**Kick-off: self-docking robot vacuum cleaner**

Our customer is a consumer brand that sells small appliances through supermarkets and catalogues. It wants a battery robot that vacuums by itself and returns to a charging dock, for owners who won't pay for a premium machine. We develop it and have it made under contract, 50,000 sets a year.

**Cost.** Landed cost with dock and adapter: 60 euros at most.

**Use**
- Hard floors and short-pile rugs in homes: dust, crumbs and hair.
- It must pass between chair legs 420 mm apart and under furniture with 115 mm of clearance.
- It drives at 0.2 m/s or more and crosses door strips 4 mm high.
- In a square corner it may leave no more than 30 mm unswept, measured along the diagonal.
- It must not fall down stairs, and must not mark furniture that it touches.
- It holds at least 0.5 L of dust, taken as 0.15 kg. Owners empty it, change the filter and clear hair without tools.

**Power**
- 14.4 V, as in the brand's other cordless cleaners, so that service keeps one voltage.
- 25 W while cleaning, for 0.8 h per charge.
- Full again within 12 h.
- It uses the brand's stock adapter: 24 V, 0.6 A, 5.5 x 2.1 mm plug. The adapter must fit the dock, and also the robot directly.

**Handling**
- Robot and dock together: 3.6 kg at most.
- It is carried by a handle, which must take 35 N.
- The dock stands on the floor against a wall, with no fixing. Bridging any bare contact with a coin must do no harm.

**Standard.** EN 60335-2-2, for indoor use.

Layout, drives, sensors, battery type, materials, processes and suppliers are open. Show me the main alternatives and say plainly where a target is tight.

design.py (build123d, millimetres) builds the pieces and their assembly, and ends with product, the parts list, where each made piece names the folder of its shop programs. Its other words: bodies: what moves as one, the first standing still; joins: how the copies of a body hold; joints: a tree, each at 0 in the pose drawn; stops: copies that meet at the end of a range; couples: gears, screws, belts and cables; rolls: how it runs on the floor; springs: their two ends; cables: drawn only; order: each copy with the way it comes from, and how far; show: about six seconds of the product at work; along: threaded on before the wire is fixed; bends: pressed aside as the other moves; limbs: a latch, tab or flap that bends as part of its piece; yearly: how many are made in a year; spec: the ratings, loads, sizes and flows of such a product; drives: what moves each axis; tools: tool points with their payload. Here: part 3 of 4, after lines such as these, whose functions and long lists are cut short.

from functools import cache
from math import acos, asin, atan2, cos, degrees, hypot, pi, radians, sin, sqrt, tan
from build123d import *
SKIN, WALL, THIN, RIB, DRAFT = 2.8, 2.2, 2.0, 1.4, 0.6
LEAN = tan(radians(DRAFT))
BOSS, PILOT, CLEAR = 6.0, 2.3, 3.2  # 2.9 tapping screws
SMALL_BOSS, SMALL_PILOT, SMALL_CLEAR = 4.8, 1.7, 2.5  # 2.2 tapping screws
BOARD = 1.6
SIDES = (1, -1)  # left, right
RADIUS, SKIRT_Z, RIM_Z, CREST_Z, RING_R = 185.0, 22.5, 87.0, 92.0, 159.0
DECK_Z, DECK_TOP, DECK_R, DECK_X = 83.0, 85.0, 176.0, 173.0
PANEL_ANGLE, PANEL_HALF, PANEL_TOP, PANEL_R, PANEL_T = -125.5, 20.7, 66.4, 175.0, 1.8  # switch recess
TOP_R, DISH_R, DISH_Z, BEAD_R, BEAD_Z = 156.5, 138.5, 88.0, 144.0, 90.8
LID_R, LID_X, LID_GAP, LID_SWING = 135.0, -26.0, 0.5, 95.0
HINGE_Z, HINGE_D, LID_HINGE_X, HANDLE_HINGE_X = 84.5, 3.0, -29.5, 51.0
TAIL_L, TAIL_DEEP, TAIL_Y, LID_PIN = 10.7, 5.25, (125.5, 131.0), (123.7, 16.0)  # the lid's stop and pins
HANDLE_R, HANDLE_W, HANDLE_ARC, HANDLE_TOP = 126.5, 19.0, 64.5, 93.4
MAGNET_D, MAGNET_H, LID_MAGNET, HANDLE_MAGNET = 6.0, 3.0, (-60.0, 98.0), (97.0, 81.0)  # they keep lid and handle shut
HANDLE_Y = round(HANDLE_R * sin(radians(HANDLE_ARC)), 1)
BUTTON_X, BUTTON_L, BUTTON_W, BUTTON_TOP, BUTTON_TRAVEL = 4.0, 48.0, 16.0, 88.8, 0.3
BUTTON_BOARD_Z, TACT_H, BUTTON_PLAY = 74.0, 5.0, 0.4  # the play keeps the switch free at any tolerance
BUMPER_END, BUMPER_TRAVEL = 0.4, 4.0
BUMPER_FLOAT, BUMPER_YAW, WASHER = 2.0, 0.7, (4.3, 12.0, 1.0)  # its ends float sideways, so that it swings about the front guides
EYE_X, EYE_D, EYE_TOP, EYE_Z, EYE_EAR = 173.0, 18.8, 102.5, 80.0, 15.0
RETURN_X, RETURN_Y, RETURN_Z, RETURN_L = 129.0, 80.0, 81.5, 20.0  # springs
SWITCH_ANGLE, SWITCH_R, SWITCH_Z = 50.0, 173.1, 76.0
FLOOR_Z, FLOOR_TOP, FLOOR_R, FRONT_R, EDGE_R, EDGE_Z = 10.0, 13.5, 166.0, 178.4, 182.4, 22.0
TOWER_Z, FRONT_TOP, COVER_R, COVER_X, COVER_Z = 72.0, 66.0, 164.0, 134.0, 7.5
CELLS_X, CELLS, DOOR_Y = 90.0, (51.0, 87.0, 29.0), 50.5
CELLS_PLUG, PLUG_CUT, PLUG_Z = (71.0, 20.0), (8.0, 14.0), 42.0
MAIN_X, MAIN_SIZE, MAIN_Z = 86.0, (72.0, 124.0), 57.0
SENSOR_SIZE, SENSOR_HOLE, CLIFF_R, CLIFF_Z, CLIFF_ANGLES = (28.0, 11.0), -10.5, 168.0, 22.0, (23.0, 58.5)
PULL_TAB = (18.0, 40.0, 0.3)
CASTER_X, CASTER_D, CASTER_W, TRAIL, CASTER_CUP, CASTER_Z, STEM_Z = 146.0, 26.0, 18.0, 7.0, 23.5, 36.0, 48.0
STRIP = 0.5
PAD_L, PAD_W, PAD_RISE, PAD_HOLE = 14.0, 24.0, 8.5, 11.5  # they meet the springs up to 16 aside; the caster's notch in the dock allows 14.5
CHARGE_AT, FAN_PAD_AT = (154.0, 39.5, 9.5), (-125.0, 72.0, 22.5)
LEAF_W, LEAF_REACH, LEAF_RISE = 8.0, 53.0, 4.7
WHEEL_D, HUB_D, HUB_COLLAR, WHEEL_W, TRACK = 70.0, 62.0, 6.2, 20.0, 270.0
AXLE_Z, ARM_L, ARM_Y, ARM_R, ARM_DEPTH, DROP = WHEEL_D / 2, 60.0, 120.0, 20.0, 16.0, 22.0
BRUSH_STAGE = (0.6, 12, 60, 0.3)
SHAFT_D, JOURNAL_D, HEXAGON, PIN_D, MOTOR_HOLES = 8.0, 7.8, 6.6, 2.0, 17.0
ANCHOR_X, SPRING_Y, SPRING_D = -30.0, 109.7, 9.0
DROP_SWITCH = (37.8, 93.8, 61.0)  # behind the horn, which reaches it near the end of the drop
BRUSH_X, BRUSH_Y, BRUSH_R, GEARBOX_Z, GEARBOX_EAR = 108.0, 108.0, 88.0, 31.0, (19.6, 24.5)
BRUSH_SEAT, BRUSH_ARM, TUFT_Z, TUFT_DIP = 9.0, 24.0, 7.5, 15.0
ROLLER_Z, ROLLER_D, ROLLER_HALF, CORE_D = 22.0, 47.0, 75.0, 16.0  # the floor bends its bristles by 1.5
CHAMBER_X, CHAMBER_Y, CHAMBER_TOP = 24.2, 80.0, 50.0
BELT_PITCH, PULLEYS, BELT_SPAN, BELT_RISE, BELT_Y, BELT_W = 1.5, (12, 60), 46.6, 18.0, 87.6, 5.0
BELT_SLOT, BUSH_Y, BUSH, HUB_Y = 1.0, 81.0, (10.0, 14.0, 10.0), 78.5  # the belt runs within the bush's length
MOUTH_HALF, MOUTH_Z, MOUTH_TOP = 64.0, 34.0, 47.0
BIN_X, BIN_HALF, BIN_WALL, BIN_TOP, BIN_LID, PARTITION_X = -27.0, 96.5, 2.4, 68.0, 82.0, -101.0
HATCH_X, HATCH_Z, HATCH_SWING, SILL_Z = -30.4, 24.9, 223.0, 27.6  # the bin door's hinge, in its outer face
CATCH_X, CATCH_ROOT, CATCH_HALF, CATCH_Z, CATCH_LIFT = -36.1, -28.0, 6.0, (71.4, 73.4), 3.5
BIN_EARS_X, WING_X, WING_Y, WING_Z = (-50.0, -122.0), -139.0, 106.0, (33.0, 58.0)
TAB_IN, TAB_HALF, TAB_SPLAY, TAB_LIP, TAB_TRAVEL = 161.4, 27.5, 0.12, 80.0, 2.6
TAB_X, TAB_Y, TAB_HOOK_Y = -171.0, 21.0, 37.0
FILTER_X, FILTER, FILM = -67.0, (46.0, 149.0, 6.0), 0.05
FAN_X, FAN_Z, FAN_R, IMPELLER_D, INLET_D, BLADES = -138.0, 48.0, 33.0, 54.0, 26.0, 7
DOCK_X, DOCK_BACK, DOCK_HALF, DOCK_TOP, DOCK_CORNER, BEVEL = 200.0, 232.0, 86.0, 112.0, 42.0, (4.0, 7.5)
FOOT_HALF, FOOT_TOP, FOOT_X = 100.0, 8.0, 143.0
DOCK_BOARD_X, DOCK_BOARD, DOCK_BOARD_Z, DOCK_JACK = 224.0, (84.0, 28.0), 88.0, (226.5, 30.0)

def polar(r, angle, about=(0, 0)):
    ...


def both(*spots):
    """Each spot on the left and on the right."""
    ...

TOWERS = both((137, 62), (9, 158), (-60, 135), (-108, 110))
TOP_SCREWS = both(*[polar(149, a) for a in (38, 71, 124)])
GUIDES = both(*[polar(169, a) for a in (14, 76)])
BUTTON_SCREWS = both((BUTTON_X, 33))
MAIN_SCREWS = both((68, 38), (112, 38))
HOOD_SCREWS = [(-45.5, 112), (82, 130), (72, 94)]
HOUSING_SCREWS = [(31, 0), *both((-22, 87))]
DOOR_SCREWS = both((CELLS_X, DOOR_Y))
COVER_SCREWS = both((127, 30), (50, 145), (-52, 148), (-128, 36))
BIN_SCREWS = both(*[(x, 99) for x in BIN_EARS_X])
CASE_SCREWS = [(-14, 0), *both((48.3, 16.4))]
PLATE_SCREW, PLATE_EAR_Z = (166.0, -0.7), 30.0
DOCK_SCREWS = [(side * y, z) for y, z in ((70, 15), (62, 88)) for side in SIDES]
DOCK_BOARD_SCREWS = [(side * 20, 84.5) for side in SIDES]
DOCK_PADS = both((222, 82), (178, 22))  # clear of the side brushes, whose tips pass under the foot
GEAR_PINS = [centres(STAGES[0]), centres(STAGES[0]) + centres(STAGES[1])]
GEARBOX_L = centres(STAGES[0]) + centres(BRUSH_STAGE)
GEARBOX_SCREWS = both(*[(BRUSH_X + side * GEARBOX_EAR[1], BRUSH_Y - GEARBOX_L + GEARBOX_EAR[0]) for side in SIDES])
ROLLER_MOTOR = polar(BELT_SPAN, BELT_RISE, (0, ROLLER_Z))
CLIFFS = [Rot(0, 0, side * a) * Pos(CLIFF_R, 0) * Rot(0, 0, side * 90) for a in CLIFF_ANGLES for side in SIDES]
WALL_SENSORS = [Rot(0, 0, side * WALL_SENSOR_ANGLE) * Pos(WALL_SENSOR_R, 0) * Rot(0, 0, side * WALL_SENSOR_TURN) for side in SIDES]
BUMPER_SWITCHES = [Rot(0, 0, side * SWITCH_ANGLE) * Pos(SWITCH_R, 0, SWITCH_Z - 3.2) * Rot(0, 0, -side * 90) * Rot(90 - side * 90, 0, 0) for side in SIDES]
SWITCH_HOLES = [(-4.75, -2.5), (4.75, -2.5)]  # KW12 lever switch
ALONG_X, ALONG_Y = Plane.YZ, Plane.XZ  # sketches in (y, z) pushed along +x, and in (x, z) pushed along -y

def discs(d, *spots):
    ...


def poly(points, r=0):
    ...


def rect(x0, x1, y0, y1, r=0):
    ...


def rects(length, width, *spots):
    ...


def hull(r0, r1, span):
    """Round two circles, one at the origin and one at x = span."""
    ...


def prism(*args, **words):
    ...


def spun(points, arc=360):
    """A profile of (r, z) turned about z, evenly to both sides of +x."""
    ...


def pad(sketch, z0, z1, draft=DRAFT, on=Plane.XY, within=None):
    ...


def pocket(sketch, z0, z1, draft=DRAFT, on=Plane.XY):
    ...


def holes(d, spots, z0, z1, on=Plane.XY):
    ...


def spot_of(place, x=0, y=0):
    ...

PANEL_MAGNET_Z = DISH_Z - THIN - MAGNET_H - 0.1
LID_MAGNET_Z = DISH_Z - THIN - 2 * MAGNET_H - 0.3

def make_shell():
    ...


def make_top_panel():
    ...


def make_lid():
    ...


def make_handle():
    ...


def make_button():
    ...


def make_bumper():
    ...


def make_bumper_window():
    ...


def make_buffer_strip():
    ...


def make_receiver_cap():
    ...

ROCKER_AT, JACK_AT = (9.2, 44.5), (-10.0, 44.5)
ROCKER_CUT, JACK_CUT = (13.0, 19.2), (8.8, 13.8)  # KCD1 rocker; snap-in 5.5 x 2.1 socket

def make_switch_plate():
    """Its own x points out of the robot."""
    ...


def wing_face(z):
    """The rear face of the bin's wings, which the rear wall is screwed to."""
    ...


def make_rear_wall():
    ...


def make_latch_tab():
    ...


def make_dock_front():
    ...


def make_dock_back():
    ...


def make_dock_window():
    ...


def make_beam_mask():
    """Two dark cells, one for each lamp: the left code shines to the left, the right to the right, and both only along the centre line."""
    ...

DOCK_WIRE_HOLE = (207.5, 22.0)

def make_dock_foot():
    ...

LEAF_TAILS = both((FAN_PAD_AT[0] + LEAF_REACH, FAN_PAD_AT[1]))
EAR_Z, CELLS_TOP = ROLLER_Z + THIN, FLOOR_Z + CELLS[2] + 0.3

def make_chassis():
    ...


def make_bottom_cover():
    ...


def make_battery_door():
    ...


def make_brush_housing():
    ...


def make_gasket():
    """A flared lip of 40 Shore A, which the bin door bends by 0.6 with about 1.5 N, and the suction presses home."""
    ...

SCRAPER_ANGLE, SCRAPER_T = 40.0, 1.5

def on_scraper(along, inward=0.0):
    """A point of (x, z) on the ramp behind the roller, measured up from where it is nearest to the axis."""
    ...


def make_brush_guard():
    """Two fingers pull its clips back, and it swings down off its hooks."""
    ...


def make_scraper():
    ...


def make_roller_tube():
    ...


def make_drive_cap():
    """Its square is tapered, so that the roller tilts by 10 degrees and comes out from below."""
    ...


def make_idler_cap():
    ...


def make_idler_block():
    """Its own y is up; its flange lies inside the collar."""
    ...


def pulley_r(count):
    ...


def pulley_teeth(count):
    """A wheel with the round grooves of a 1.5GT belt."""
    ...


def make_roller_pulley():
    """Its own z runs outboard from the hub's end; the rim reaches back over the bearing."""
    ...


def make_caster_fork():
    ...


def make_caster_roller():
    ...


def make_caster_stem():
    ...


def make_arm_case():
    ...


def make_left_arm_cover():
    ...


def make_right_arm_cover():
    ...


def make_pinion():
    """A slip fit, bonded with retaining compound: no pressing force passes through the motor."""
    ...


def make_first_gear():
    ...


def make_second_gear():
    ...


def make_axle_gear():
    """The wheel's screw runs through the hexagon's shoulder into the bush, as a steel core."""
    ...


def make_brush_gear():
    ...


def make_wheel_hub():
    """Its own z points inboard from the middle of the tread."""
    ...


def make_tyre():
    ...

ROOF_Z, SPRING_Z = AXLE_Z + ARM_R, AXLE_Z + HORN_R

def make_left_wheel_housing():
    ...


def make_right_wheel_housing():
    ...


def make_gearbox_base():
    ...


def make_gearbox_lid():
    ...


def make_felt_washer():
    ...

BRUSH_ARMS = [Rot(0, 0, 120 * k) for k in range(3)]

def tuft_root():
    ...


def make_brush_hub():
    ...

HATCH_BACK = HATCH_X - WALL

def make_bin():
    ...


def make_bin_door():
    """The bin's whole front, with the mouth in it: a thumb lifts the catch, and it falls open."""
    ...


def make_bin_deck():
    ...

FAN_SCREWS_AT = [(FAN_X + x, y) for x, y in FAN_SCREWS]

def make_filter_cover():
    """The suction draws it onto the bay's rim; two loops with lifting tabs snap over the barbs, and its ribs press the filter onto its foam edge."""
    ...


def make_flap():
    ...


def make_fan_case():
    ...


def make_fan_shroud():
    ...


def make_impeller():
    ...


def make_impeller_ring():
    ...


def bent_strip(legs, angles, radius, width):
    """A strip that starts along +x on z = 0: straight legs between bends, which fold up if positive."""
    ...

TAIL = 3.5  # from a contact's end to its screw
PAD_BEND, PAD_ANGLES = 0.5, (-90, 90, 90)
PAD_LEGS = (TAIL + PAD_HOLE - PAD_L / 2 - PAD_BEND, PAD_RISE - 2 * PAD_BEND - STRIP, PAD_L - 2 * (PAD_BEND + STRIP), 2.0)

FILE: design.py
LEAF_BEND, LEAF_ANGLES, LEAF_LEGS = 2.0, (5.4, -35.4), (TAIL + 4.5, 47.6, 9.0)  # even when free, the tip lies under what slides onto it


def make_contact_plate():
    with BuildPart() as plate:
        add(bent_strip(PAD_LEGS, PAD_ANGLES, PAD_BEND, PAD_W))
        holes(SMALL_CLEAR, [(TAIL, 0)], 0, STRIP)
    return plate.part


def make_contact_spring():
    with BuildPart() as leaf:
        add(bent_strip(LEAF_LEGS, LEAF_ANGLES, LEAF_BEND, LEAF_W))
        holes(SMALL_CLEAR, [(TAIL, 0)], 0, STRIP)
    return leaf.part


# Each board: its size, its screw holes and their diameter
BOARDS = {
    "main": (MAIN_SIZE, [(x - MAIN_X, y) for x, y in MAIN_SCREWS], CLEAR),
    "button": ((22.0, 74.0), [(0, y) for _, y in BUTTON_SCREWS], SMALL_CLEAR),
    "sensor": (SENSOR_SIZE, [(SENSOR_HOLE, 0)], SMALL_CLEAR),
    "receiver": ((14.0, 37.0), both((0, EYE_EAR)), SMALL_CLEAR),
    "dock": (DOCK_BOARD, [(y, z - DOCK_BOARD_Z) for y, z in DOCK_BOARD_SCREWS], CLEAR),
}


def bare_board(name):
    size, spots, d = BOARDS[name]
    with BuildPart() as board:
        pad(rects(*size), 0, BOARD, 0)
        holes(d, spots, 0, BOARD)
    return board.part


def make_main_board():
    return bare_board("main")


def make_button_board():
    return bare_board("button")


def make_sensor_board():
    return bare_board("sensor")


def make_receiver_board():
    return bare_board("receiver")


def make_dock_board():
    return bare_board("dock")


# Springs: wire, outside, active coils, free length, fitted length, ends
SPRINGS = {
    # Its hooks bear on the far faces of the two posts: 11 N and 4.5 of initial tension give 7.8 N at a wheel that carries 12.7, and 5.7 N at full drop.
    "wheel": (1.0, SPRING_D, 52, 67.0, ARM_L - ANCHOR_X + BOSS, "hooks"),
    "bumper": (0.5, 6.0, 14, 24.0, RETURN_L, "closed"),
    "latch": (0.6, 6.5, 8, 19.0, DECK_TOP - BIN_TOP - THIN, "closed"),
}
INITIAL_TENSION = 4.5  # newtons, wound into the wheel spring


def coil(name):
    wire, outside, _, _, length, _ = SPRINGS[name]
    with BuildPart() as spring:
        pad(discs(outside) - discs(outside - 2 * wire), 0, length, 0)
    return spring.part


def make_wheel_spring():
    return coil("wheel")


def make_bumper_spring():
    return coil("bumper")


def make_latch_spring():
    return coil("latch")


# Bought parts

def revolved(points):
    with BuildPart() as part:
        add(spun(points))
    return part.part


def screw(d, length, head, flange=0.0, countersunk=False, point=0.14):
    """A cross-recessed screw with a flat end; its origin is under a pan head, or on top of a countersunk one."""
    tip = [(0, -length), (0.36 * d, -length), (d / 2, point * d - length)]
    high = 0.0 if countersunk else 0.83 * d
    if countersunk:
        top = [(d / 2, (d - head) / 2 - 0.15), (head / 2, -0.15), (head / 2, 0)]
    else:
        top = [(d / 2, 0), *([(flange / 2, 0), (flange / 2, 0.7), (head / 2, 0.7)] if flange else [(head / 2, 0)]), (head / 2, 0.57 * high), (0.33 * head, high)]
    with BuildPart() as part:
        add(spun([*tip, *top, (0, high)]))
        pocket(rects(0.5 * head, 0.6) + rects(0.6, 0.5 * head), high, high - 0.35 * d, 0)
    return part.part


def motor_can(d, length, shaft, holes_apart=MOTOR_HOLES, boss=6.4, encoder=False):
    """Front face on z = 0; two M3 holes across y, two solder tags at the tail."""
    with BuildPart() as can:
        add(spun([(0, 1.6), (boss / 2, 1.6), (boss / 2, 0), (d / 2 - 0.6, 0), (d / 2, -0.6), (d / 2, -length), (0, -length)]))
        if encoder:  # Hall board; its socket lies on the axle's side, away from the chassis wall
            pad(discs(d - 1), -length, -length - 2.6, 0)
            pad(rects(4, 13, (9.6, 0)), -length - 2.6, -length - 7, 0)
        else:
            pad(rects(2.5, 0.5, *both((0, d / 2 - 3))), -length, -length - 2, 0)
        holes(shaft + 0.04, [(0, 0)], 2, -length - 3)
        holes(3, both((0, holes_apart / 2)), 0, -4)
    return can.part


def motor_shaft(d, out, length, disc=False):
    r = d / 2
    tail = [(0, -length - 5.5), (6.5, -length - 5.5), (6.5, -length - 3.2), (d / 2, -length - 3.2)] if disc else [(0, -length), (d / 2, -length)]
    return revolved([*tail, (r, out - 0.2), (r - 0.2, out), (0, out)])


WHEEL_MOTOR, BRUSH_MOTOR, ROLLER_MOTOR_SIZE, FAN_MOTOR = (24.4, 30.8), (32.0, 19.5), (27.7, 37.8), (28.0, 20.0)


def make_motor_pulley():
    with BuildPart() as pulley:
        pad(pulley_teeth(PULLEYS[0]), -3, 3, 0)
        for side in SIDES:
            pad(discs(8), side * 3, side * 3.7, 0)
        holes(2.28, [(0, 0)], -4, 4)
    return pulley.part


def make_belt():
    big, small = pulley_r(PULLEYS[1]), pulley_r(PULLEYS[0])
    with BuildPart() as belt:
        pad(hull(big + 0.7, small + 0.7, BELT_SPAN) - hull(big, small, BELT_SPAN), -BELT_W / 2, BELT_W / 2, 0)
    return belt.part


def make_bristle_sleeve():
    """Two helical rows of tufts on a backing, 47 across when straight; all are drawn laid back as the floor bends them, and 0.3 into it"""
    root = CORE_D / 2 + 0.3
    tuft = Pos(root, 0) * Rot(0, 0, -30) * prism(rect(-1, ROLLER_D / 2 - root, -1.5, 1.5), -2, 2, 0) & prism(discs(2 * ROLLER_Z + 0.6) - discs(2 * root), -3, 3, 0)
    with BuildPart() as sleeve:
        pad(discs(CORE_D + 2.4) - discs(CORE_D + 0.06), -ROLLER_HALF + 0.2, ROLLER_HALF - 0.2, 0)
        add([Pos(0, 0, 6 * k) * Rot(0, 0, 15 * k + row) * tuft for k in range(-12, 13) for row in (0, 180)])
    return sleeve.part


def make_tuft():
    """Set at a dip that would end 9 below the floor, and drawn as the floor bends it, with five square bristles"""
    r, knee = 0.23, (TUFT_Z - 0.23) / tan(radians(TUFT_DIP))
    with BuildLine(Plane.XZ) as line:
        FilletPolyline((0, TUFT_Z), (knee, r), (BRUSH_R - BRUSH_ARM - 1.5, r), radius=30)
    bristle = Solid.sweep(Face.make_rect(2 * r, 2 * r, Plane(line.wire() @ 0, x_dir=(0, 1, 0), z_dir=line.wire() % 0)), line.wire())
    with BuildPart() as tuft:
        add(tuft_root())
        add([Pos(BRUSH_ARM + 1.5, 0.5 * k) * Rot(0, 0, 2.4 * k) * bristle for k in range(-2, 3)])
    return tuft.part


def make_filter():
    length, width, height = FILTER
    with BuildPart() as pleats:
        pad(rects(length, width) - rects(length - 6, width - 6), 0, height, 0)
        pad(rects(length - 5, 0.8, *[(0, 4 * k) for k in range(-17, 18)]), 0.3, height - 0.3, 0)
    return pleats.part


def make_battery():
    with BuildPart() as pack:
        pad(rect(-CELLS[1] / 2, CELLS[1] / 2, 0, CELLS[2], 7), -CELLS[0] / 2, CELLS[0] / 2, 0, ALONG_X)
        wide, long, thick = PULL_TAB  # a ribbon, folded under the pack
        pad(rect(-wide / 2, wide / 2, long - 9, long - 5), 0, -0.2, 0)
        pad(rect(-wide / 2, wide / 2, -5, long - 5), -0.2, -0.2 - thick, 0)
        pad(rects(4, 0.8, *[(CELLS_PLUG[0] - CELLS_X, CELLS_PLUG[1] + y) for y in BLADES_Y]), CELLS[2], CELLS[2] + 7, 0)
    return pack.part


BLADES_Y = (-2.5, 0, 2.5)  # plus, minus, thermistor


def make_battery_socket():
    """The pack plugs in as it is pushed into its well."""
    half, row = PLUG_CUT[1] / 2, [(0, y) for y in BLADES_Y]
    with BuildPart() as socket:
        pad(rects(PLUG_CUT[0] + 2, PLUG_CUT[1] + 2), 0, -1.2, 0)
        pad(rects(PLUG_CUT[0] - 0.2, PLUG_CUT[1] - 0.2), 0, 6.5, 0)
        for side in SIDES:  # snap barbs
            pad(poly([(side * (half - 0.2), WALL + 0.1), (side * (half + 0.45), WALL + 0.1), (side * (half - 0.2), 6)][::side]), -2, 2, 0, ALONG_X)
        pocket(rects(4.4, 1.2, *row), -1.2, 0, 0)
        pocket(rects(4.4, 1.6, *row), 0, 5.2, 0)
        pocket(rects(2.5, 0.5, *row), 5.2, 6.5, 0)
    return socket.part


def make_socket_contact():
    with BuildPart() as contact:  # a sprung fork with its solder tag, drawn as the blade has spread it
        pad(rects(4.4, 1.6), 0, 5.2, 0)
        pocket(rects(4.4, 0.8), 0, 4.6, 0)
        pad(rects(2.5, 0.5), 5.2, 9.5, 0)
    return contact.part


LEVER_ROOT = (-8.5, 5.6)


def make_switch_body():
    with BuildPart() as body:
        pad(rects(20, 10) + rect(-10, LEVER_ROOT[0], 4, 6.2), -3.2, 3.2, 0)
        pad(rects(0.5, 3.5, (-8, -6.5), (0, -6.5), (8, -6.5)), -1.4, 1.4, 0)
        holes(SMALL_CLEAR, SWITCH_HOLES, -3.2, 3.2)
    return body.part


def make_switch_lever():
    with BuildPart() as lever:
        pad(rect(0.05, 19, 0, 0.3), -2, 2, 0)
    return lever.part


def make_rocker_frame():
    with BuildPart() as frame:
        pad(rects(15, 21), 0, 2, 0)
        pad(rects(ROCKER_CUT[0] - 0.2, ROCKER_CUT[1] - 0.2), 0, -11, 0)
        pad(poly([(-6.3, -1.85), (-6.95, -1.85), (-6.3, -6)]) + poly([(6.3, -1.85), (6.3, -6), (6.95, -1.85)]), -3, 3, 0, ALONG_Y)  # snap barbs
        pad(rects(4.8, 0.8, *both((0, 3.5))), -11, -17, 0)
        pocket(rects(10.4, 16.4), 2, -5, 0)
        holes(2.1, [(0, 0)], -6, 6, ALONG_X)
    return frame.part


def make_rocker():
    with BuildPart() as rocker:
        pad(poly([(-7.6, 2.3), (0, 2.9), (7.2, 5), (7.4, -1), (0, -3), (-7.4, -2)]), -5, 5, 0, ALONG_X)
        pad(discs(2), -5.9, 5.9, 0, ALONG_X)
    return rocker.part


def make_socket():
    with BuildPart() as socket:
        pad(rects(10.5, 15.5), 0, 1.2, 0)
        pad(rects(JACK_CUT[0] - 0.1, JACK_CUT[1] - 0.2), 0, -11, 0)
        pad(poly([(-6.7, -2.3), (-7.35, -2.3), (-6.7, -6)]) + poly([(6.7, -2.3), (6.7, -6), (7.35, -2.3)]), -2, 2, 0, ALONG_X)  # snap barbs
        pad(rects(2.5, 0.5, *both((0, 4))), -11, -15, 0)
        pocket(discs(6) - discs(2), 1.2, -8.5, 0)
    return socket.part


def make_tact_body():
    with BuildPart() as body:
        pad(rects(6, 6), 0, 3.5, 0)
        holes(3.6, [(0, 0)], 3.5, 1.5 - BUTTON_TRAVEL)
    return body.part


def sleeve(bore, outside, length, mouth=0.0):
    end = [(bore / 2 + mouth, length), (bore / 2, length - mouth)] if mouth else [(bore / 2, length)]
    return revolved([(bore / 2, 0), (outside / 2 - 0.3, 0), (outside / 2, 0.3), (outside / 2, length), *end])


def dowel(d, length):
    return revolved([(0, 0), (d / 2 - 0.2, 0), (d / 2, 0.2), (d / 2, length - 0.2), (d / 2 - 0.2, length), (0, length)])


# Places

def facing(origin, z, x):
    return Location(Plane(origin, x_dir=x, z_dir=z))


def down(spots, z):
    return [Pos(*spot, z) for spot in spots]


def up(spots, z):
    return [Pos(*spot, z) * Rot(180, 0, 0) for spot in spots]


def rearward(spots, x):
    return [Pos(x, *spot) * Rot(0, 90, 0) for spot in spots]


ARMS = [facing((ARM_L, side * ARM_Y, AXLE_Z), (0, -side, 0), (-1, 0, 0)) for side in SIDES]
AXLES = [arm * Pos(ARM_L, 0) for arm in ARMS]
WHEELS = [axle * Pos(0, 0, ARM_Y - TRACK / 2) for axle in AXLES]
GEARBOXES = [facing((BRUSH_X, side * (BRUSH_Y - GEARBOX_L), GEARBOX_Z), (0, 0, -1), (0, side, 0)) for side in SIDES]
BRUSH_TURN = 6 * 360 / BRUSH_STAGE[2]
BRUSHES = [Pos(BRUSH_X, side * BRUSH_Y) * Rot(0, 0, -side * (90 + BRUSH_TURN)) for side in SIDES]
ROLLER = facing((0, 0, ROLLER_Z), (0, 1, 0), (1, 0, 0))
BELT_DRIVE = facing((ROLLER_MOTOR[0], CHAMBER_Y - 0.3, ROLLER_MOTOR[1]), (0, 1, 0), (1, 0, 0))
FAN = Pos(FAN_X, 0)
FAN_DRIVE = Pos(FAN_X, 0, FAN_Z)
PLATE = Rot(0, 0, PANEL_ANGLE)
ROCKER, SOCKET = [PLATE * facing((PANEL_R, *at), (1, 0, 0), (0, 1, 0)) for at in (ROCKER_AT, JACK_AT)]
DOCK_SOCKET = Pos(DOCK_BACK, DOCK_HALF) * Rot(0, 0, 1) * facing((DOCK_JACK[0] - DOCK_BACK, 0, DOCK_JACK[1]), (0, 1, 0), (1, 0, 0))
SWITCHES = [*BUMPER_SWITCHES, *[facing((DROP_SWITCH[0], side * DROP_SWITCH[1], DROP_SWITCH[2] + 3.2), (0, 0, -side), (0, side, 0)) for side in SIDES]]
# The levers trip 2.4 +-1 from free. The bumper works them from 1.1 to 3.8, the struck side alone when it swings;
# the horns press them by 3.7 at full drop, and trip them after 20 of the wheel's 22.5.
LEVER_ANGLES = (12, 12, 14.5, 14.5)

SENSORS = [*[p * Pos(0, 0, CLIFF_Z + BOARD) * Rot(180, 0, 0) for p in CLIFFS],
           *[p * facing((0, 0, DECK_Z - SENSOR_SIZE[1] / 2), (1, 0, 0), (0, side, 0)) for p, side in zip(WALL_SENSORS, SIDES)]]
PLATES = [Pos(x - PAD_HOLE - TAIL, side * y, z + PAD_RISE) for x, y, z in (CHARGE_AT, FAN_PAD_AT) for side in SIDES]
LEAVES = [Pos(x + LEAF_REACH + TAIL, side * y, z - LEAF_RISE) * Rot(0, 0, 180) for x, y, z in (FAN_PAD_AT, CHARGE_AT) for side in SIDES]
MAIN = Pos(MAIN_X, 0, MAIN_Z)
BUTTON_BOARD = Pos(BUTTON_X, 0, BUTTON_BOARD_Z - BOARD)
RECEIVER_BOARD = Pos(EYE_X, 0, EYE_Z - BOARD)
DOCK_BOARD_AT = facing((DOCK_BOARD_X + BOARD, 0, DOCK_BOARD_Z), (-1, 0, 0), (0, -1, 0))
MOUTH_MID = (MOUTH_Z + MOUTH_TOP) / 2

if __name__ == "__main__":
    medium, long, longest = [screw(2.9, length, 5.5) for length in (9.5, 13, 19)]
    small, small_medium, small_long = [screw(2.2, length, 4.2) for length in (6.5, 9.5, 13)]
    flanged, sunk, small_sunk = screw(2.9, 6, 5.5, flange=9), screw(2.9, 13, 5.5, countersunk=True), screw(2.2, 9.5, 4.2, countersunk=True)
    short_sunk, long_sunk = [screw(2.9, length, 5.5, countersunk=True) for length in (9.5, 16)]
    m3, long_m3 = [screw(3, length, 5.6, point=0.12) for length in (5, 6)]
    case, pinion, first, second, axle_gear, brush_gear = make_arm_case(), make_pinion(), make_first_gear(), make_second_gear(), make_axle_gear(), make_brush_gear()
    hub, tyre, base, lid, brush_hub, tuft, felt = make_wheel_hub(), make_tyre(), make_gearbox_base(), make_gearbox_lid(), make_brush_hub(), make_tuft(), make_felt_washer()
    wheel_motor, wheel_rotor = motor_can(*WHEEL_MOTOR, 2, encoder=True), motor_shaft(2, 8, WHEEL_MOTOR[1], disc=True)
    brush_motor, brush_rotor = motor_can(*BRUSH_MOTOR, 2), motor_shaft(2, 8, BRUSH_MOTOR[1])
    plate, leaf, sensor, switch, lever, socket = make_contact_plate(), make_contact_spring(), make_sensor_board(), make_switch_body(), make_switch_lever(), make_socket()
    wheel_spring, bumper_spring = make_wheel_spring(), make_bumper_spring()
    geared = [*ARMS, *GEARBOXES]
    along_x, along_y = Rot(0, 90, 0), Rot(-90, 0, 0)

    assembly = Compound(children=[
        Location() * make_chassis(),  # Chassis-1
        Location() * make_shell(),  # Shell-1
        Location() * make_top_panel(),  # Top panel-1
        Location() * make_lid(),  # Lid-1
        *[Pos(LID_HINGE_X, side * LID_PIN[0], HINGE_Z) * Rot(-90 * side, 0, 0) * dowel(HINGE_D, LID_PIN[1]) for side in SIDES],  # Lid pin
        Location() * make_handle(),  # Handle-1
        *[Pos(HANDLE_HINGE_X, side * HANDLE_Y - 15, HINGE_Z) * along_y * dowel(HINGE_D, 30) for side in SIDES],  # Handle pin
        *[Pos(*LID_MAGNET, z) * dowel(MAGNET_D, MAGNET_H) for z in (LID_MAGNET_Z, DISH_Z - THIN - MAGNET_H)],  # Magnet
        *[Pos(*HANDLE_MAGNET, z) * dowel(MAGNET_D, MAGNET_H) for z in (PANEL_MAGNET_Z, HANDLE_TOP - WALL - MAGNET_H)],  # Magnet
        Pos(BUTTON_X, 0) * make_button(),  # Button-1
        BUTTON_BOARD * make_button_board(),  # Button board-1
        Pos(BUTTON_X, 0, BUTTON_BOARD_Z) * make_tact_body(),  # Button switch-1
        Pos(BUTTON_X, 0, BUTTON_BOARD_Z + 1.5) * dowel(3.5, TACT_H - 1.5),  # Button plunger-1
        *[p * small for p in up(BUTTON_SCREWS, BUTTON_BOARD_Z - BOARD)],  # Button board screw
        *[p * flanged for p in up(TOP_SCREWS, DECK_Z)],  # Panel screw
        *[p * medium for p in up(TOWERS, TOWER_Z - THIN)],  # Shell screw
        Location() * make_bumper(),  # Bumper-1
        Location() * make_bumper_window(),  # Bumper window-1
        Location() * make_buffer_strip(),  # Buffer strip-1
        Pos(EYE_X, 0) * make_receiver_cap(),  # Receiver cap-1
        RECEIVER_BOARD * make_receiver_board(),  # Receiver board-1
        *[p * small_medium for p in up(both((EYE_X, EYE_EAR)), EYE_Z - BOARD)],  # Receiver screw
        *[p * sleeve(*WASHER) for p in up(GUIDES[2:], DECK_Z - 0.2)],  # Bumper washer
        *[p * flanged for p in up(GUIDES[:2], DECK_Z - 0.2) + up(GUIDES[2:], DECK_Z - 0.2 - WASHER[2])],  # Bumper screw
        *[Pos(RETURN_X, side * RETURN_Y, RETURN_Z) * along_x * bumper_spring for side in SIDES],  # Bumper spring
        *[p * switch for p in SWITCHES],  # Microswitch
        *[p * Pos(*LEVER_ROOT) * Rot(0, 0, angle) * lever for p, angle in zip(SWITCHES, LEVER_ANGLES)],  # Switch lever
        *[p * small_long for s in SWITCHES[:2] for p in up([spot_of(s, *h) for h in SWITCH_HOLES], SWITCH_Z - 6.4)],  # Switch screw
        *[p * small_long for s in SWITCHES[2:] for p in down([spot_of(s, *h) for h in SWITCH_HOLES], DROP_SWITCH[2] + 6.4)],  # Switch screw
        *[p * sensor for p in SENSORS],  # Sensor board
        *[p * small for p in down([spot_of(c, SENSOR_HOLE) for c in CLIFFS], CLIFF_Z + BOARD)],  # Sensor screw
        PLATE * make_switch_plate(),  # Switch plate-1
        PLATE * Pos(*PLATE_SCREW, PLATE_EAR_Z + THIN) * medium,  # Plate screw-1
        ROCKER * make_rocker_frame(),  # Rocker frame-1
        ROCKER * make_rocker(),  # Rocker-1
        *[p * socket for p in (SOCKET, DOCK_SOCKET)],  # DC socket
        MAIN * make_main_board(),  # Main board-1
        *[p * medium for p in down(MAIN_SCREWS, MAIN_Z + BOARD)],  # Main board screw
        Pos(CELLS_X, 0, FLOOR_Z) * make_battery(),  # Battery-1
        Pos(*CELLS_PLUG, PLUG_Z) * make_battery_socket(),  # Battery socket-1
        *[Pos(CELLS_PLUG[0], CELLS_PLUG[1] + y, PLUG_Z) * make_socket_contact() for y in BLADES_Y],  # Socket contact
        Location() * make_bottom_cover(),  # Bottom cover-1
        *[p * short_sunk for p in up(COVER_SCREWS, COVER_Z)],  # Cover screw
        Location() * make_battery_door(),  # Battery door-1
        *[p * sunk for p in up(DOOR_SCREWS, COVER_Z)],  # Door screw
        *[p * plate for p in PLATES],  # Contact plate
        *[p * Pos(TAIL, 0, STRIP) * small for p in PLATES],  # Contact screw
        *[p * leaf for p in LEAVES],  # Contact spring
        *[p * Pos(TAIL, 0, STRIP) * small for p in LEAVES[:2]],  # Contact screw
        *[p * Pos(TAIL, 0) * Rot(180, 0, 0) * small for p in LEAVES[2:]],  # Contact screw
        Pos(CASTER_X, 0) * make_caster_fork(),  # Caster fork-1
        Pos(CASTER_X - TRAIL, 0, CASTER_D / 2) * along_y * make_caster_roller(),  # Caster roller-1
        Pos(CASTER_X - TRAIL, -12, CASTER_D / 2) * along_y * dowel(3, 24),  # Caster axle-1
        Pos(CASTER_X, 0, STEM_Z + 0.15) * make_caster_stem(),  # Caster stem-1
        *[p * case for p in ARMS],  # Arm case
        ARMS[0] * make_left_arm_cover(),  # Left arm cover-1
        ARMS[1] * make_right_arm_cover(),  # Right arm cover-1
        *[p * Pos(*spot, ARM_DEPTH + THIN) * small_sunk for p in ARMS for spot in CASE_SCREWS],  # Case screw
        *[p * Pos(0, 0, -THIN) * wheel_motor for p in ARMS],  # Wheel motor
        *[p * Pos(0, 0, -THIN) * wheel_rotor for p in ARMS],  # Wheel rotor
        *[p * Pos(0, side * MOTOR_HOLES / 2) * m3 for p in geared for side in SIDES],  # Motor screw
        *[p * Pos(0, 0, 0.6) * pinion for p in geared],  # Pinion
        *[p * Pos(GEAR_PINS[0], 0) * first for p in geared],  # First gear
        *[p * Pos(GEAR_PINS[1], 0) * second for p in ARMS],  # Second gear
        *[p * Pos(u, 0, -1) * dowel(PIN_D, 18) for p in ARMS for u in GEAR_PINS],  # Arm pin
        *[p * axle_gear for p in AXLES],  # Axle gear
        *[p * Pos(0, 0, -THIN) * sleeve(SHAFT_D, 11, 8) for p in AXLES],  # Axle bush
        *[p * hub for p in WHEELS],  # Wheel hub
        *[p * tyre for p in WHEELS],  # Tyre
        *[p * Pos(0, 0, -1) * Rot(180, 0, 0) * longest for p in WHEELS],  # Wheel screw
        Location() * make_left_wheel_housing(),  # Left wheel housing-1
        Location() * make_right_wheel_housing(),  # Right wheel housing-1
        *[p * medium for p in down(both(*HOOD_SCREWS), AXLE_Z + THIN)],  # Wheel housing screw
        *[Pos(ANCHOR_X - BOSS / 2, side * SPRING_Y, SPRING_Z) * along_x * wheel_spring for side in SIDES],  # Wheel spring
        *[p * base for p in GEARBOXES],  # Gearbox base
        *[p * lid for p in GEARBOXES],  # Gearbox lid
        *[p * long for p in down(GEARBOX_SCREWS, GEARBOX_Z + THIN)],  # Gearbox screw
        *[p * Pos(0, 0, -THIN) * brush_motor for p in GEARBOXES],  # Brush motor
        *[p * Pos(0, 0, -THIN) * brush_rotor for p in GEARBOXES],  # Brush rotor
        *[p * Pos(GEAR_PINS[0], 0, -1) * dowel(PIN_D, 12) for p in GEARBOXES],  # Gearbox pin
        *[p * Pos(GEARBOX_L, 0) * Rot(0, 0, side * BRUSH_TURN) * brush_gear for p, side in zip(GEARBOXES, SIDES)],  # Brush gear
        *[p * Pos(0, 0, FLOOR_TOP) * felt for p in BRUSHES],  # Felt washer
        *[p * brush_hub for p in BRUSHES],  # Brush hub
        *[p * arm * tuft for p in BRUSHES for arm in BRUSH_ARMS],  # Tuft
        *[p * medium for p in up(both((BRUSH_X, BRUSH_Y)), BRUSH_SEAT - 1.6)],  # Brush screw
        Location() * make_brush_housing(),  # Brush housing-1
        *[p * medium for p in down(HOUSING_SCREWS, EAR_Z)],  # Brush housing screw
        facing(((MOUTH_MID - ROLLER_Z) * LEAN - CHAMBER_X - WALL + 0.02, 0, MOUTH_MID), (-1, 0, 0), (0, -1, 0)) * make_gasket(),  # Gasket-1
        Location() * make_brush_guard(),  # Brush guard-1
        facing((on_scraper(2.6)[0], 0, on_scraper(2.6)[1]), (0, 0, 1), (1, 0, 0)) * Rot(0, SCRAPER_ANGLE, 0) * make_scraper(),  # Scraper-1
        ROLLER * make_roller_tube(),  # Roller tube-1
        ROLLER * make_bristle_sleeve(),  # Bristle sleeve-1
        ROLLER * Pos(0, 0, ROLLER_HALF) * make_drive_cap(),  # Drive cap-1
        ROLLER * Rot(180, 0, 0) * Pos(0, 0, ROLLER_HALF) * make_idler_cap(),  # Idler cap-1
        ROLLER * Rot(180, 0, 0) * Pos(0, 0, HUB_Y) * make_idler_block(),  # Idler block-1
        ROLLER * Pos(0, 0, BUSH_Y) * sleeve(*BUSH, 0.4),  # Pulley bush-1
        ROLLER * Pos(0, 0, HUB_Y) * make_roller_pulley(),  # Roller pulley-1
        BELT_DRIVE * motor_can(*ROLLER_MOTOR_SIZE, 2.3, 16, 10),  # Roller motor-1
        BELT_DRIVE * motor_shaft(2.3, 12, ROLLER_MOTOR_SIZE[1]),  # Roller rotor-1
        *[BELT_DRIVE * Pos(0, side * 8, WALL + 0.35) * long_m3 for side in SIDES],  # Roller motor screw
        BELT_DRIVE * Pos(0, 0, BELT_Y - CHAMBER_Y + 0.3) * make_motor_pulley(),  # Motor pulley-1
        ROLLER * Pos(0, 0, BELT_Y) * Rot(0, 0, -BELT_RISE) * make_belt(),  # Belt-1
        Location() * make_bin(),  # Bin-1
        Location() * make_bin_door(),  # Bin door-1
        *[Pos(HATCH_X, side * (BIN_HALF - 0.1), HATCH_Z) * Rot(90 * side, 0, 0) * dowel(PIN_D, 12) for side in SIDES],  # Door pin
        facing((HATCH_BACK, 0, MOUTH_Z), (-1, 0, 0), (0, -1, 0)) * make_flap(),  # Flap-1
        Location() * make_bin_deck(),  # Bin deck-1
        *[p * medium for p in down(BIN_SCREWS, BIN_TOP + THIN)],  # Bin screw
        Pos(FILTER_X, 0, BIN_TOP + THIN) * make_filter(),  # Filter-1
        Location() * make_filter_cover(),  # Filter cover-1
        Location() * make_rear_wall(),  # Rear wall-1
        *[p * medium for z in WING_Z for p in rearward([(side * WING_Y, z) for side in SIDES], 2 * WING_X + 2.5 - wing_face(z))],  # Rear wall screw
        Location() * make_latch_tab(),  # Latch tab-1
        Pos(TAB_X, 0, BIN_TOP + THIN) * make_latch_spring(),  # Latch spring-1
        *[p * flanged for p in up(both((TAB_X, TAB_Y)), BIN_TOP)],  # Latch screw
        FAN * make_fan_case(),  # Fan case-1
        FAN * make_fan_shroud(),  # Fan shroud-1
        FAN * make_impeller(),  # Impeller-1
        FAN * make_impeller_ring(),  # Impeller ring-1
        FAN_DRIVE * motor_can(*FAN_MOTOR, 2),  # Fan motor-1
        FAN_DRIVE * motor_shaft(2, 11, FAN_MOTOR[1]),  # Fan rotor-1
        *[FAN_DRIVE * Pos(0, side * MOTOR_HOLES / 2, THIN) * m3 for side in SIDES],  # Motor screw
        *[p * long for p in up(FAN_SCREWS_AT, BIN_TOP - 2 * THIN)],  # Fan screw
        Location() * make_dock_foot(),  # Dock foot-1
        Location() * make_dock_front(),  # Dock front-1
        Location() * make_dock_back(),  # Dock back-1
        Location() * make_dock_window(),  # Dock window-1
        Location() * make_beam_mask(),  # Beam mask-1
        DOCK_BOARD_AT * make_dock_board(),  # Dock board-1
        *[p * medium for p in rearward(DOCK_BOARD_SCREWS, DOCK_BOARD_X + BOARD)],  # Dock board screw
        *[p * long_sunk for p in rearward(DOCK_SCREWS, DOCK_BACK + SKIN)],  # Dock screw
        *[p * revolved([(0, -3), (4.2, -3), (5, 0), (0, 0)]) for p in down(DOCK_PADS, 3)],  # Dock pad
    ])


# Wiring
# Plugs on the main board: place, turn and pins; the rocker's leads take the middle two of four, as no other EH plug has four
PLUGS = {"battery": (-31, 20, 90, 3), "rocker": (-31, -48.5, 90, 4), "socket": (-31, -38, 90, 2), "button": (-31, -18, 90, 5), "fan": (-31, 2, 90, 2), "roller": (-31, 34, 90, 2),
         "plates": (31, 0, 90, 2), "receiver": (31, 13, 90, 4)}
for side, hand in zip(SIDES, ("left", "right")):
    PLUGS[hand + " front cliff"] = (31, side * 26, 90, 3)
    for name, x, pins in (("drop", -29, 2), ("wheel", -16, 6), ("side cliff", -2, 3), ("bumper", 8, 2), ("wall", 18, 3), ("brush", 28, 2)):
        PLUGS[f"{hand} {name}"] = (x, side * 57, 0, pins)
SENSOR_PLUG, BUTTON_PLUG, RECEIVER_PLUG, DOCK_PLUGS = (9.0, 0), (0, -18.0), (0, -6.5), {"socket": (-34.0, -8.0), "contacts": (0, -8.0)}
WIRE, FINE_WIRE, LOOM = 1.2, 1.0, 2.0  # a core of 0.2 mm2 (24 AWG); of 0.13 mm2 (26 AWG); three or four signal cores, twisted
EH_PITCH, ZH_PITCH = 2.5, 1.5  # JST EH plugs carry 24 V and ZH the switches, so that neither fits a motor's PH socket
THREE = [(-2, WIRE, "red"), (0, WIRE, "white"), (2, WIRE, "black")]  # place in the plug's row, size, colour
ABOVE, BELOW, AHEAD, BEHIND, LEFT, RIGHT = (0, 0, 1), (0, 0, -1), (1, 0, 0), (-1, 0, 0), (0, 1, 0), (0, -1, 0)


def cable(d, colour, start, leaves, between, end, arrives, first="frame", rest="frame"):
    points = [Vector(p) for p in (start, *between, end)]
    ways = [Vector(leaves), *[((b - a).normalized() + (c - b).normalized()).normalized() for a, b, c in zip(points, points[1:], points[2:])], Vector(arrives)]
    rounded = lambda v: [round(k, 2) for k in v]
    return {"d": d, "finish": colour + " plastic", "through": [[rest if k else first, rounded(p), rounded(w)] for k, (p, w) in enumerate(zip(points, ways))]}


def to_plug(name, d, colour, start, leaves, between, pin=0, first="frame"):
    """A cable that arches down into a plug of the main board."""
    x, y, turn, _ = PLUGS[name]
    end = Vector(MAIN_X + x, y, MAIN_Z + BOARD) + Vector(*polar(pin, turn))
    back = Vector(between[-1]) - end
    arch = end + Vector(back.X, back.Y).normalized() * (4 + 2.5 * d) + Vector(0, 0, 7 + 3 * d)
    return cable(d, colour, start, leaves, [*between, arch], end, BELOW, first)


def loom(name, cores, start, row, leaves, between, first="frame", shift=0):
    """Cores side by side, from a row of pins to a plug of the main board, off its middle by shift."""
    spread = Vector(*polar(0.6, PLUGS[name][2]), 0.3)
    return [to_plug(name, d, colour, Vector(start) + Vector(row) * pin, leaves, [Vector(p) + spread * pin for p in between], pin + shift, first) for pin, d, colour in cores]


def on(place, *point):
    return (place * Pos(*point)).position


def along(place, *way):
    return on(place, *way) - place.position


POLES = ((1, "red"), (-1, "black"))
CABLES = [
    *loom("battery", [(-2.5, 1.5, "red"), (0, 1.5, "black"), (2.5, WIRE, "white")], (CELLS_PLUG[0] - 1.2, CELLS_PLUG[1], PLUG_Z + 8.5), LEFT, BEHIND, [(47, 20, 50.5), (35, 20, 61)]),
    # The leads of the top lie in service loops over the brush housing, so that they are plugged in with the top held 130 above the chassis.
    *loom("button", [(-4, WIRE, "red"), (0, LOOM, "white"), (4, WIRE, "black")], on(BUTTON_BOARD, *BUTTON_PLUG), AHEAD, BELOW, [(2, -8, 60), (0, 20, 58), (-4, 46, 60), (-14, 53, 62), (-21, 40, 64), (-20, 0, 64), (-12, -30, 63), (8, -40, 63), (30, -26, 65)]),
    *loom("receiver", THREE, on(RECEIVER_BOARD, *RECEIVER_PLUG), AHEAD, BELOW, [(167, -8, 67), (154, -12, 63), (130, -16, 73), (90, -16, 73.5), (46, -10, 74), (30, -2, 74), (36, 10, 74), (60, 11, 74), (92, 11, 73.5)], "bumper", -1),
]
for pole, colour in POLES:
    y, lift = pole * FAN_PAD_AT[1], 0.7 * pole
    bay = lambda y, z: [(-76, y - 9, z - 19), (-56, y - 3, z - 2), (-36, y + 10, z + 1), (-8, y + 24, z - 2), (24, y + 52, z - 6)]
    tag = on(BELT_DRIVE, 0, pole * (ROLLER_MOTOR_SIZE[0] / 2 - 3), -ROLLER_MOTOR_SIZE[1] - 2)
    CABLES += [
        to_plug("rocker", WIRE, "red", on(ROCKER, 0, pole * 3.5, -17), along(ROCKER, 0, 0, -1), bay(-112, 73.5 + lift), pole * 1.25),
        to_plug("socket", WIRE, colour, on(SOCKET, 0, pole * 4, -15), along(SOCKET, 0, 0, -1), bay(-108.5, 73.5 + lift), -pole * EH_PITCH / 2),
        to_plug("roller", WIRE, colour, tag, RIGHT, [(tag.X - pole, 33, tag.Z + 5), (40 + pole, 33 + pole, 53), (40 + pole, 34 + pole, 63)], -pole),
        to_plug("plates", WIRE, colour, (CHARGE_AT[0] - PAD_HOLE - 2, pole * 32, CHARGE_AT[2] + PAD_RISE + STRIP), ABOVE, [(135, pole * 28, 44), (135, pole * 8, 62)], -pole * EH_PITCH / 2),
        to_plug("fan", WIRE, colour, (LEAF_TAILS[0][0] + TAIL, y + pole * 2.5, 18.2), AHEAD,
                [(-50, pole * 82, 19), (-36, pole * 91, 19), (-24, pole * 92.4, 19.5), (-18.5, pole * 92.4, 34), (-12, pole * 88, 54), (8, pole * 60, 57), (30, 2 + pole * 8, 60)], -pole),
        cable(WIRE, colour, (FAN_X, pole * (FAN_MOTOR[0] / 2 - 3), 27), (0, pole, 0), [(FAN_X, pole * 36, 29), (FAN_X, pole * 54, 32)], (FAN_PAD_AT[0] - PAD_HOLE - 2, y - pole * (PAD_W / 2 - 2), 32), (0, pole, 0), "drawer", "drawer"),
        cable(WIRE, colour, on(DOCK_SOCKET, 0, pole * 4, -15), RIGHT, [(223 + lift, 55, 40 + pole), (212, 38 + pole, 62), (209, 34 + pole, 74), (214, 34 + pole, 80)],
              on(DOCK_BOARD_AT, DOCK_PLUGS["socket"][0] - pole * EH_PITCH / 2, DOCK_PLUGS["socket"][1], BOARD), AHEAD, "dock", "dock"),
        cable(WIRE, colour, on(DOCK_BOARD_AT, -pole, DOCK_PLUGS["contacts"][1], BOARD), BEHIND,
              [(214, pole * 1.5, 79.5), (209, pole * 3, 72), (210, pole * 10, 48), (DOCK_WIRE_HOLE[0], pole * (DOCK_WIRE_HOLE[1] - 1.5), 16), (DOCK_WIRE_HOLE[0], pole * DOCK_WIRE_HOLE[1], 7)],
              (DOCK_WIRE_HOLE[0] + 1.5, pole * (CHARGE_AT[1] - LEAF_W / 2), 4.2), (0, pole, 0.3), "dock", "dock"),
    ]
for k, (side, hand) in enumerate(zip(SIDES, ("left", "right"))):
    sided = lambda *points: [(x, side * y, z) for x, y, z in points]
    front, flank, wall, bumper, drop = SENSORS[k], SENSORS[2 + k], SENSORS[4 + k], SWITCHES[k], SWITCHES[2 + k]
    CABLES += [
        *loom(hand + " wheel", [(-5, WIRE, "red"), (-3, WIRE, "black"), (2, LOOM, "white")], (ARM_L - 10, side * 157.6, AXLE_Z + 6.5), (0.35, 0, 0), ABOVE,
              sided((56, 152, 59), (87, 134, 66), (93, 112, 69), (81, 86, 70)), hand + " arm"),
        *loom(hand + " front cliff", THREE, on(front, *SENSOR_PLUG), along(front, 0, 1), ABOVE, sided((151, 68, 45), (148, 52, 62), (138, 38, 69))),
        *loom(hand + " side cliff", THREE, on(flank, *SENSOR_PLUG), along(flank, 0, 1), ABOVE, sided((86, 143, 44), (95, 120, 59), (92, 88, 67))),
        *loom(hand + " wall", THREE, on(wall, *SENSOR_PLUG), along(wall, 0, 1), along(wall, 0, 0, -1),
              sided((112, 90, 74), (84, 84, 75), (40, 76, 74), (18, 72, 73), (12, 60, 73), (24, 48, 74), (56, 46, 75), (80, 50, 75))),
    ]
    for pole, colour in POLES:
        terminal = 4 * pole - 4  # common and normally open
        CABLES += [
            to_plug(hand + " brush", WIRE, colour, (BRUSH_X + pole * 13, side * (BRUSH_Y - GEARBOX_L), GEARBOX_Z + THIN + BRUSH_MOTOR[1] + 2), ABOVE, sided((111 + pole * 9, 70, 65)), -pole),
            to_plug(hand + " bumper", FINE_WIRE, "yellow", on(bumper, terminal, -8.25), along(bumper, 0, -1),
                    sided((96 + pole, 112, 75), (72, 90 + pole, 77), (30, 84 + pole, 76), (4, 78 + pole, 75), (pole, 64, 76), (20, 54 + pole, 77), (60, 52 + pole, 77.5)), pole * ZH_PITCH / 2),
            to_plug(hand + " drop", FINE_WIRE, "green", on(drop, terminal, -8.25), BEHIND, sided((22 - pole, 88 + terminal, 64), (24 - pole, 72, 65), (38, 63 + pole, 67)), pole * ZH_PITCH / 2),
        ]

# The product

def n(name, *numbers):
    return [f"{name}-{k}" for k in numbers or (1,)]


def upto(name, last, first=1):
    return n(name, *range(first, last + 1))


def made(material, finish, *names, **more):
    return {name: {"folder": name.lower().replace(" ", "_"), "material": material, "finish": finish, **more} for name in names}


def bought(what, *names, **more):
    return {name: {"bought": what, **more} for name in names}


def tapping(what, d, length, *names):
    thread = {"male": True, "d": d, "pitch": -1.1 if d > 2.5 else -0.8, "from": [0, 0, 0], "to": [0, 0, -length]}
    return bought(what, *names, material="steel", finish="zinc steel", threads=[thread])


def motor(what, name, grams, apart=MOTOR_HOLES):
    threads = [{"male": False, "d": 3, "pitch": 0.5, "from": [0, y, 0], "to": [0, y, -4]} for _, y in both((0, apart / 2))]
    return {**bought(what, f"{name} motor", material="steel", finish="zinc steel", grams=grams, threads=threads),
            **bought(what, f"{name} rotor", material="steel", finish="steel")}


def hinge(name, on, at, axis, **more):
    return {"name": name, "type": "hinge", "on": on, "moves": name, "at": list(at), "axis": list(axis), **more}


def slide(name, on, at, axis, travel, **more):
    return {"name": name, "type": "slide", "on": on, "moves": name, "at": list(at), "axis": list(axis), "range": [0, travel], **more}


def mesh(follows, drive, stage, pinion, wheel):
    return {"follows": follows, "drive": drive, "ratio": -stage[2] / stage[1], "between": [pinion, wheel]}


def put(copies, way=None, travel=40):
    return {"put": copies, **({"from": list(way), "travel": travel} if way else {})}


def fitted(name, way, travel, *steps):
    """A group that is built aside and then put in."""
    return [{"group": name, "steps": list(steps)}, put(["@" + name], way, travel)]


RUN, PULL_OUT = 250, 215  # out of the dock and back, shown longer than the 50 after which the robot must turn; the drawer, until its door can fall open
HANDS = [(1, 1, "left"), (2, -1, "right")]  # copy number, side, name
RED, SILVER, BLACK, WHITE, GREY = "#a8141a paint", "#b9bbbe paint", "black plastic", "white plastic", "#8c8e92 plastic"

bodies = {
    "frame": n("Chassis"),
    "lid": [*n("Lid"), *upto("Lid pin", 2), *n("Magnet", 2)],
    "handle": [*n("Handle"), *n("Magnet", 4)],
    "button": [*n("Button"), *n("Button plunger")],  # the button only rests on the plunger, which stays behind in the play
    "rocker": n("Rocker"),
    "bumper": [*n("Bumper"), *n("Bumper window"), *n("Buffer strip"), *n("Receiver cap"), *n("Receiver board"), *upto("Receiver screw", 2), *upto("Bumper screw", 4), *upto("Bumper washer", 2)],
    "caster": [*n("Caster fork"), *n("Caster axle"), *n("Caster stem")],
    "caster roller": n("Caster roller"),
    "roller": [*n("Roller tube"), *n("Bristle sleeve"), *n("Drive cap"), *n("Idler cap"), *n("Roller pulley")],
    "roller rotor": [*n("Roller rotor"), *n("Motor pulley")],
    "drawer": [*n("Bin"), *n("Bin deck"), *upto("Bin screw", 4), *n("Filter"), *n("Filter cover"), *n("Rear wall"), *upto("Rear wall screw", 4), *n("Fan case"),
               *n("Fan shroud"), *n("Fan motor"), *n("Motor screw", 9, 10), *upto("Fan screw", 4), *n("Contact plate", 3, 4), *n("Contact screw", 3, 4), *n("Latch spring")],
    "bin door": [*n("Bin door"), *upto("Door pin", 2), *n("Flap")],
    "latch": [*n("Latch tab"), *upto("Latch screw", 2)],
    "fan": [*n("Fan rotor"), *n("Impeller"), *n("Impeller ring")],
    "dock": [*n("Dock foot"), *n("Dock front"), *n("Dock back"), *n("Dock window"), *n("Beam mask"), *n("Dock board"), *upto("Dock board screw", 2), *upto("Dock screw", 4),
             *upto("Dock pad", 4), *n("DC socket", 2), *n("Contact spring", 3, 4), *n("Contact screw", 7, 8)],
}
joints = [
    hinge("lid", "frame", (LID_HINGE_X, 0, HINGE_Z), LEFT, range=[0, LID_SWING], holds_by="hand"),
    hinge("handle", "frame", (HANDLE_HINGE_X, 0, HINGE_Z), RIGHT, range=[0, 90], holds_by="hand"),
    slide("button", "frame", (BUTTON_X, 0, DISH_Z), BELOW, BUTTON_TRAVEL, range=[-BUTTON_PLAY, BUTTON_TRAVEL], holds_by=["Button plunger-1", "Button switch-1"]),
    hinge("rocker", "frame", ROCKER.position, (*polar(1, PANEL_ANGLE - 90), 0), range=[0, 20], holds_by=["Rocker-1", "Rocker frame-1"]),
    slide("bumper", "frame", (GUIDES[0][0], 0, DECK_TOP), BEHIND, BUMPER_TRAVEL, type="turn-slide", about=list(ABOVE),
          range={"slide": [0, BUMPER_TRAVEL], "turn": [-BUMPER_YAW, BUMPER_YAW]}, after={"bumper.slide": BUMPER_TRAVEL / 2}),
    hinge("caster", "frame", (CASTER_X, 0, CASTER_Z), ABOVE),
    hinge("caster roller", "caster", (CASTER_X - TRAIL, 0, CASTER_D / 2), LEFT),
    hinge("roller", "frame", (0, 0, ROLLER_Z), LEFT),
    hinge("roller rotor", "frame", BELT_DRIVE.position, LEFT),
    slide("drawer", "frame", (FILTER_X, 0, SKIRT_Z), BEHIND, PULL_OUT, comes_out=True, after={"latch": TAB_TRAVEL}),
    hinge("bin door", "drawer", (HATCH_X, 0, HATCH_Z), LEFT, range=[0, HATCH_SWING], lifted=True, holds_by=["Bin door-1", "Bin deck-1"],
          after={"latch": TAB_TRAVEL, "drawer": PULL_OUT, "catch": CATCH_LIFT}),
    slide("latch", "drawer", (TAB_X, 0, TAB_LIP), BELOW, TAB_TRAVEL),
    hinge("fan", "drawer", (FAN_X, 0, FAN_Z), BELOW),
    slide("dock", "frame", (DOCK_X, 0, FOOT_TOP), AHEAD, RUN, loose=True),
]
stops = [{"joint": joint, "at": at, "between": [a + "-1", b + "-1"]} for joint, at, a, b in (
    ("lid", 0, "Lid", "Shell"), ("lid", LID_SWING, "Lid", "Shell"), ("handle", 0, "Handle", "Top panel"), ("handle", 90, "Handle", "Shell"),
    ("button", -BUTTON_PLAY, "Button", "Top panel"), ("button", BUTTON_TRAVEL, "Button plunger", "Button switch"),
    ("bumper.slide", 0, "Bumper", "Shell"), ("bumper.slide", BUMPER_TRAVEL, "Bumper", "Shell"),
    ("bin door", 0, "Bin door", "Bin deck"), ("bin door", HATCH_SWING, "Bin door", "Bin"),
    ("drawer", 0, "Bin", "Chassis"), ("latch", 0, "Latch screw", "Bin deck"), ("latch", TAB_TRAVEL, "Latch tab", "Bin deck"))]
joins = [
    ["Bumper window-1", "Bumper-1", "glue"], ["Buffer strip-1", "Bumper-1", "glue"], ["Button switch-1", "Button board-1", "solder"],
    ["Sensor board-5", "Shell-1", "glue"], ["Sensor board-6", "Shell-1", "glue"],
    ["Rocker frame-1", "Switch plate-1", "snap"], ["DC socket-1", "Switch plate-1", "snap"], ["Battery socket-1", "Chassis-1", "snap"],
    *[[pin, "Lid-1", "press"] for pin in upto("Lid pin", 2)],  # the troughs' ends also keep them in
    *[[pin, "Bin door-1", "glue"] for pin in upto("Door pin", 2)],  # epoxy: a press fit would craze the PC
    *[[magnet, seat + "-1", "glue"] for magnet, seat in zip(upto("Magnet", 4), ("Shell", "Lid", "Shell", "Handle"))],
    ["Caster axle-1", "Caster fork-1", "snap"], ["Caster stem-1", "Caster fork-1", "press"],  # the stem is knurled, and drawn plain
    ["Brush guard-1", "Chassis-1", "snap"], ["Pulley bush-1", "Brush housing-1", "press"],
    ["Gasket-1", "Brush housing-1", "glue"], ["Scraper-1", "Brush guard-1", "glue"], ["Motor pulley-1", "Roller rotor-1", "press"],
    *[[copy, "Roller tube-1", "glue"] for copy in ("Bristle sleeve-1", "Drive cap-1", "Idler cap-1")],
    ["Flap-1", "Bin door-1", "glue"], ["Filter cover-1", "Bin deck-1", "snap"], ["Impeller-1", "Fan rotor-1", "press"], ["Impeller ring-1", "Impeller-1", "weld"],
    ["Dock window-1", "Dock front-1", "glue"], *[[pad_copy, "Dock foot-1", "glue"] for pad_copy in upto("Dock pad", 4)],
]
couples = [{"follows": "roller rotor", "drive": "roller", "between": ["Motor pulley-1", "Roller pulley-1"], "belt": "Belt-1"}]
springs = [{"copy": "Latch spring-1", "from": ["drawer", [TAB_X, 0, BIN_TOP + THIN]], "to": ["latch", [TAB_X, 0, DECK_TOP]]}]

drives = [  # motor's torque x ratio x efficiency
    {"joint": "roller", "by": ["Roller motor-1", "Roller rotor-1"], "rated": 0.04, "peak": 0.15, "speed": 6600},
    {"joint": "fan", "by": ["Fan motor-1", "Fan rotor-1"], "rated": 0.006, "peak": 0.02, "speed": 75000},
]
side_steps, brush_steps = [], []
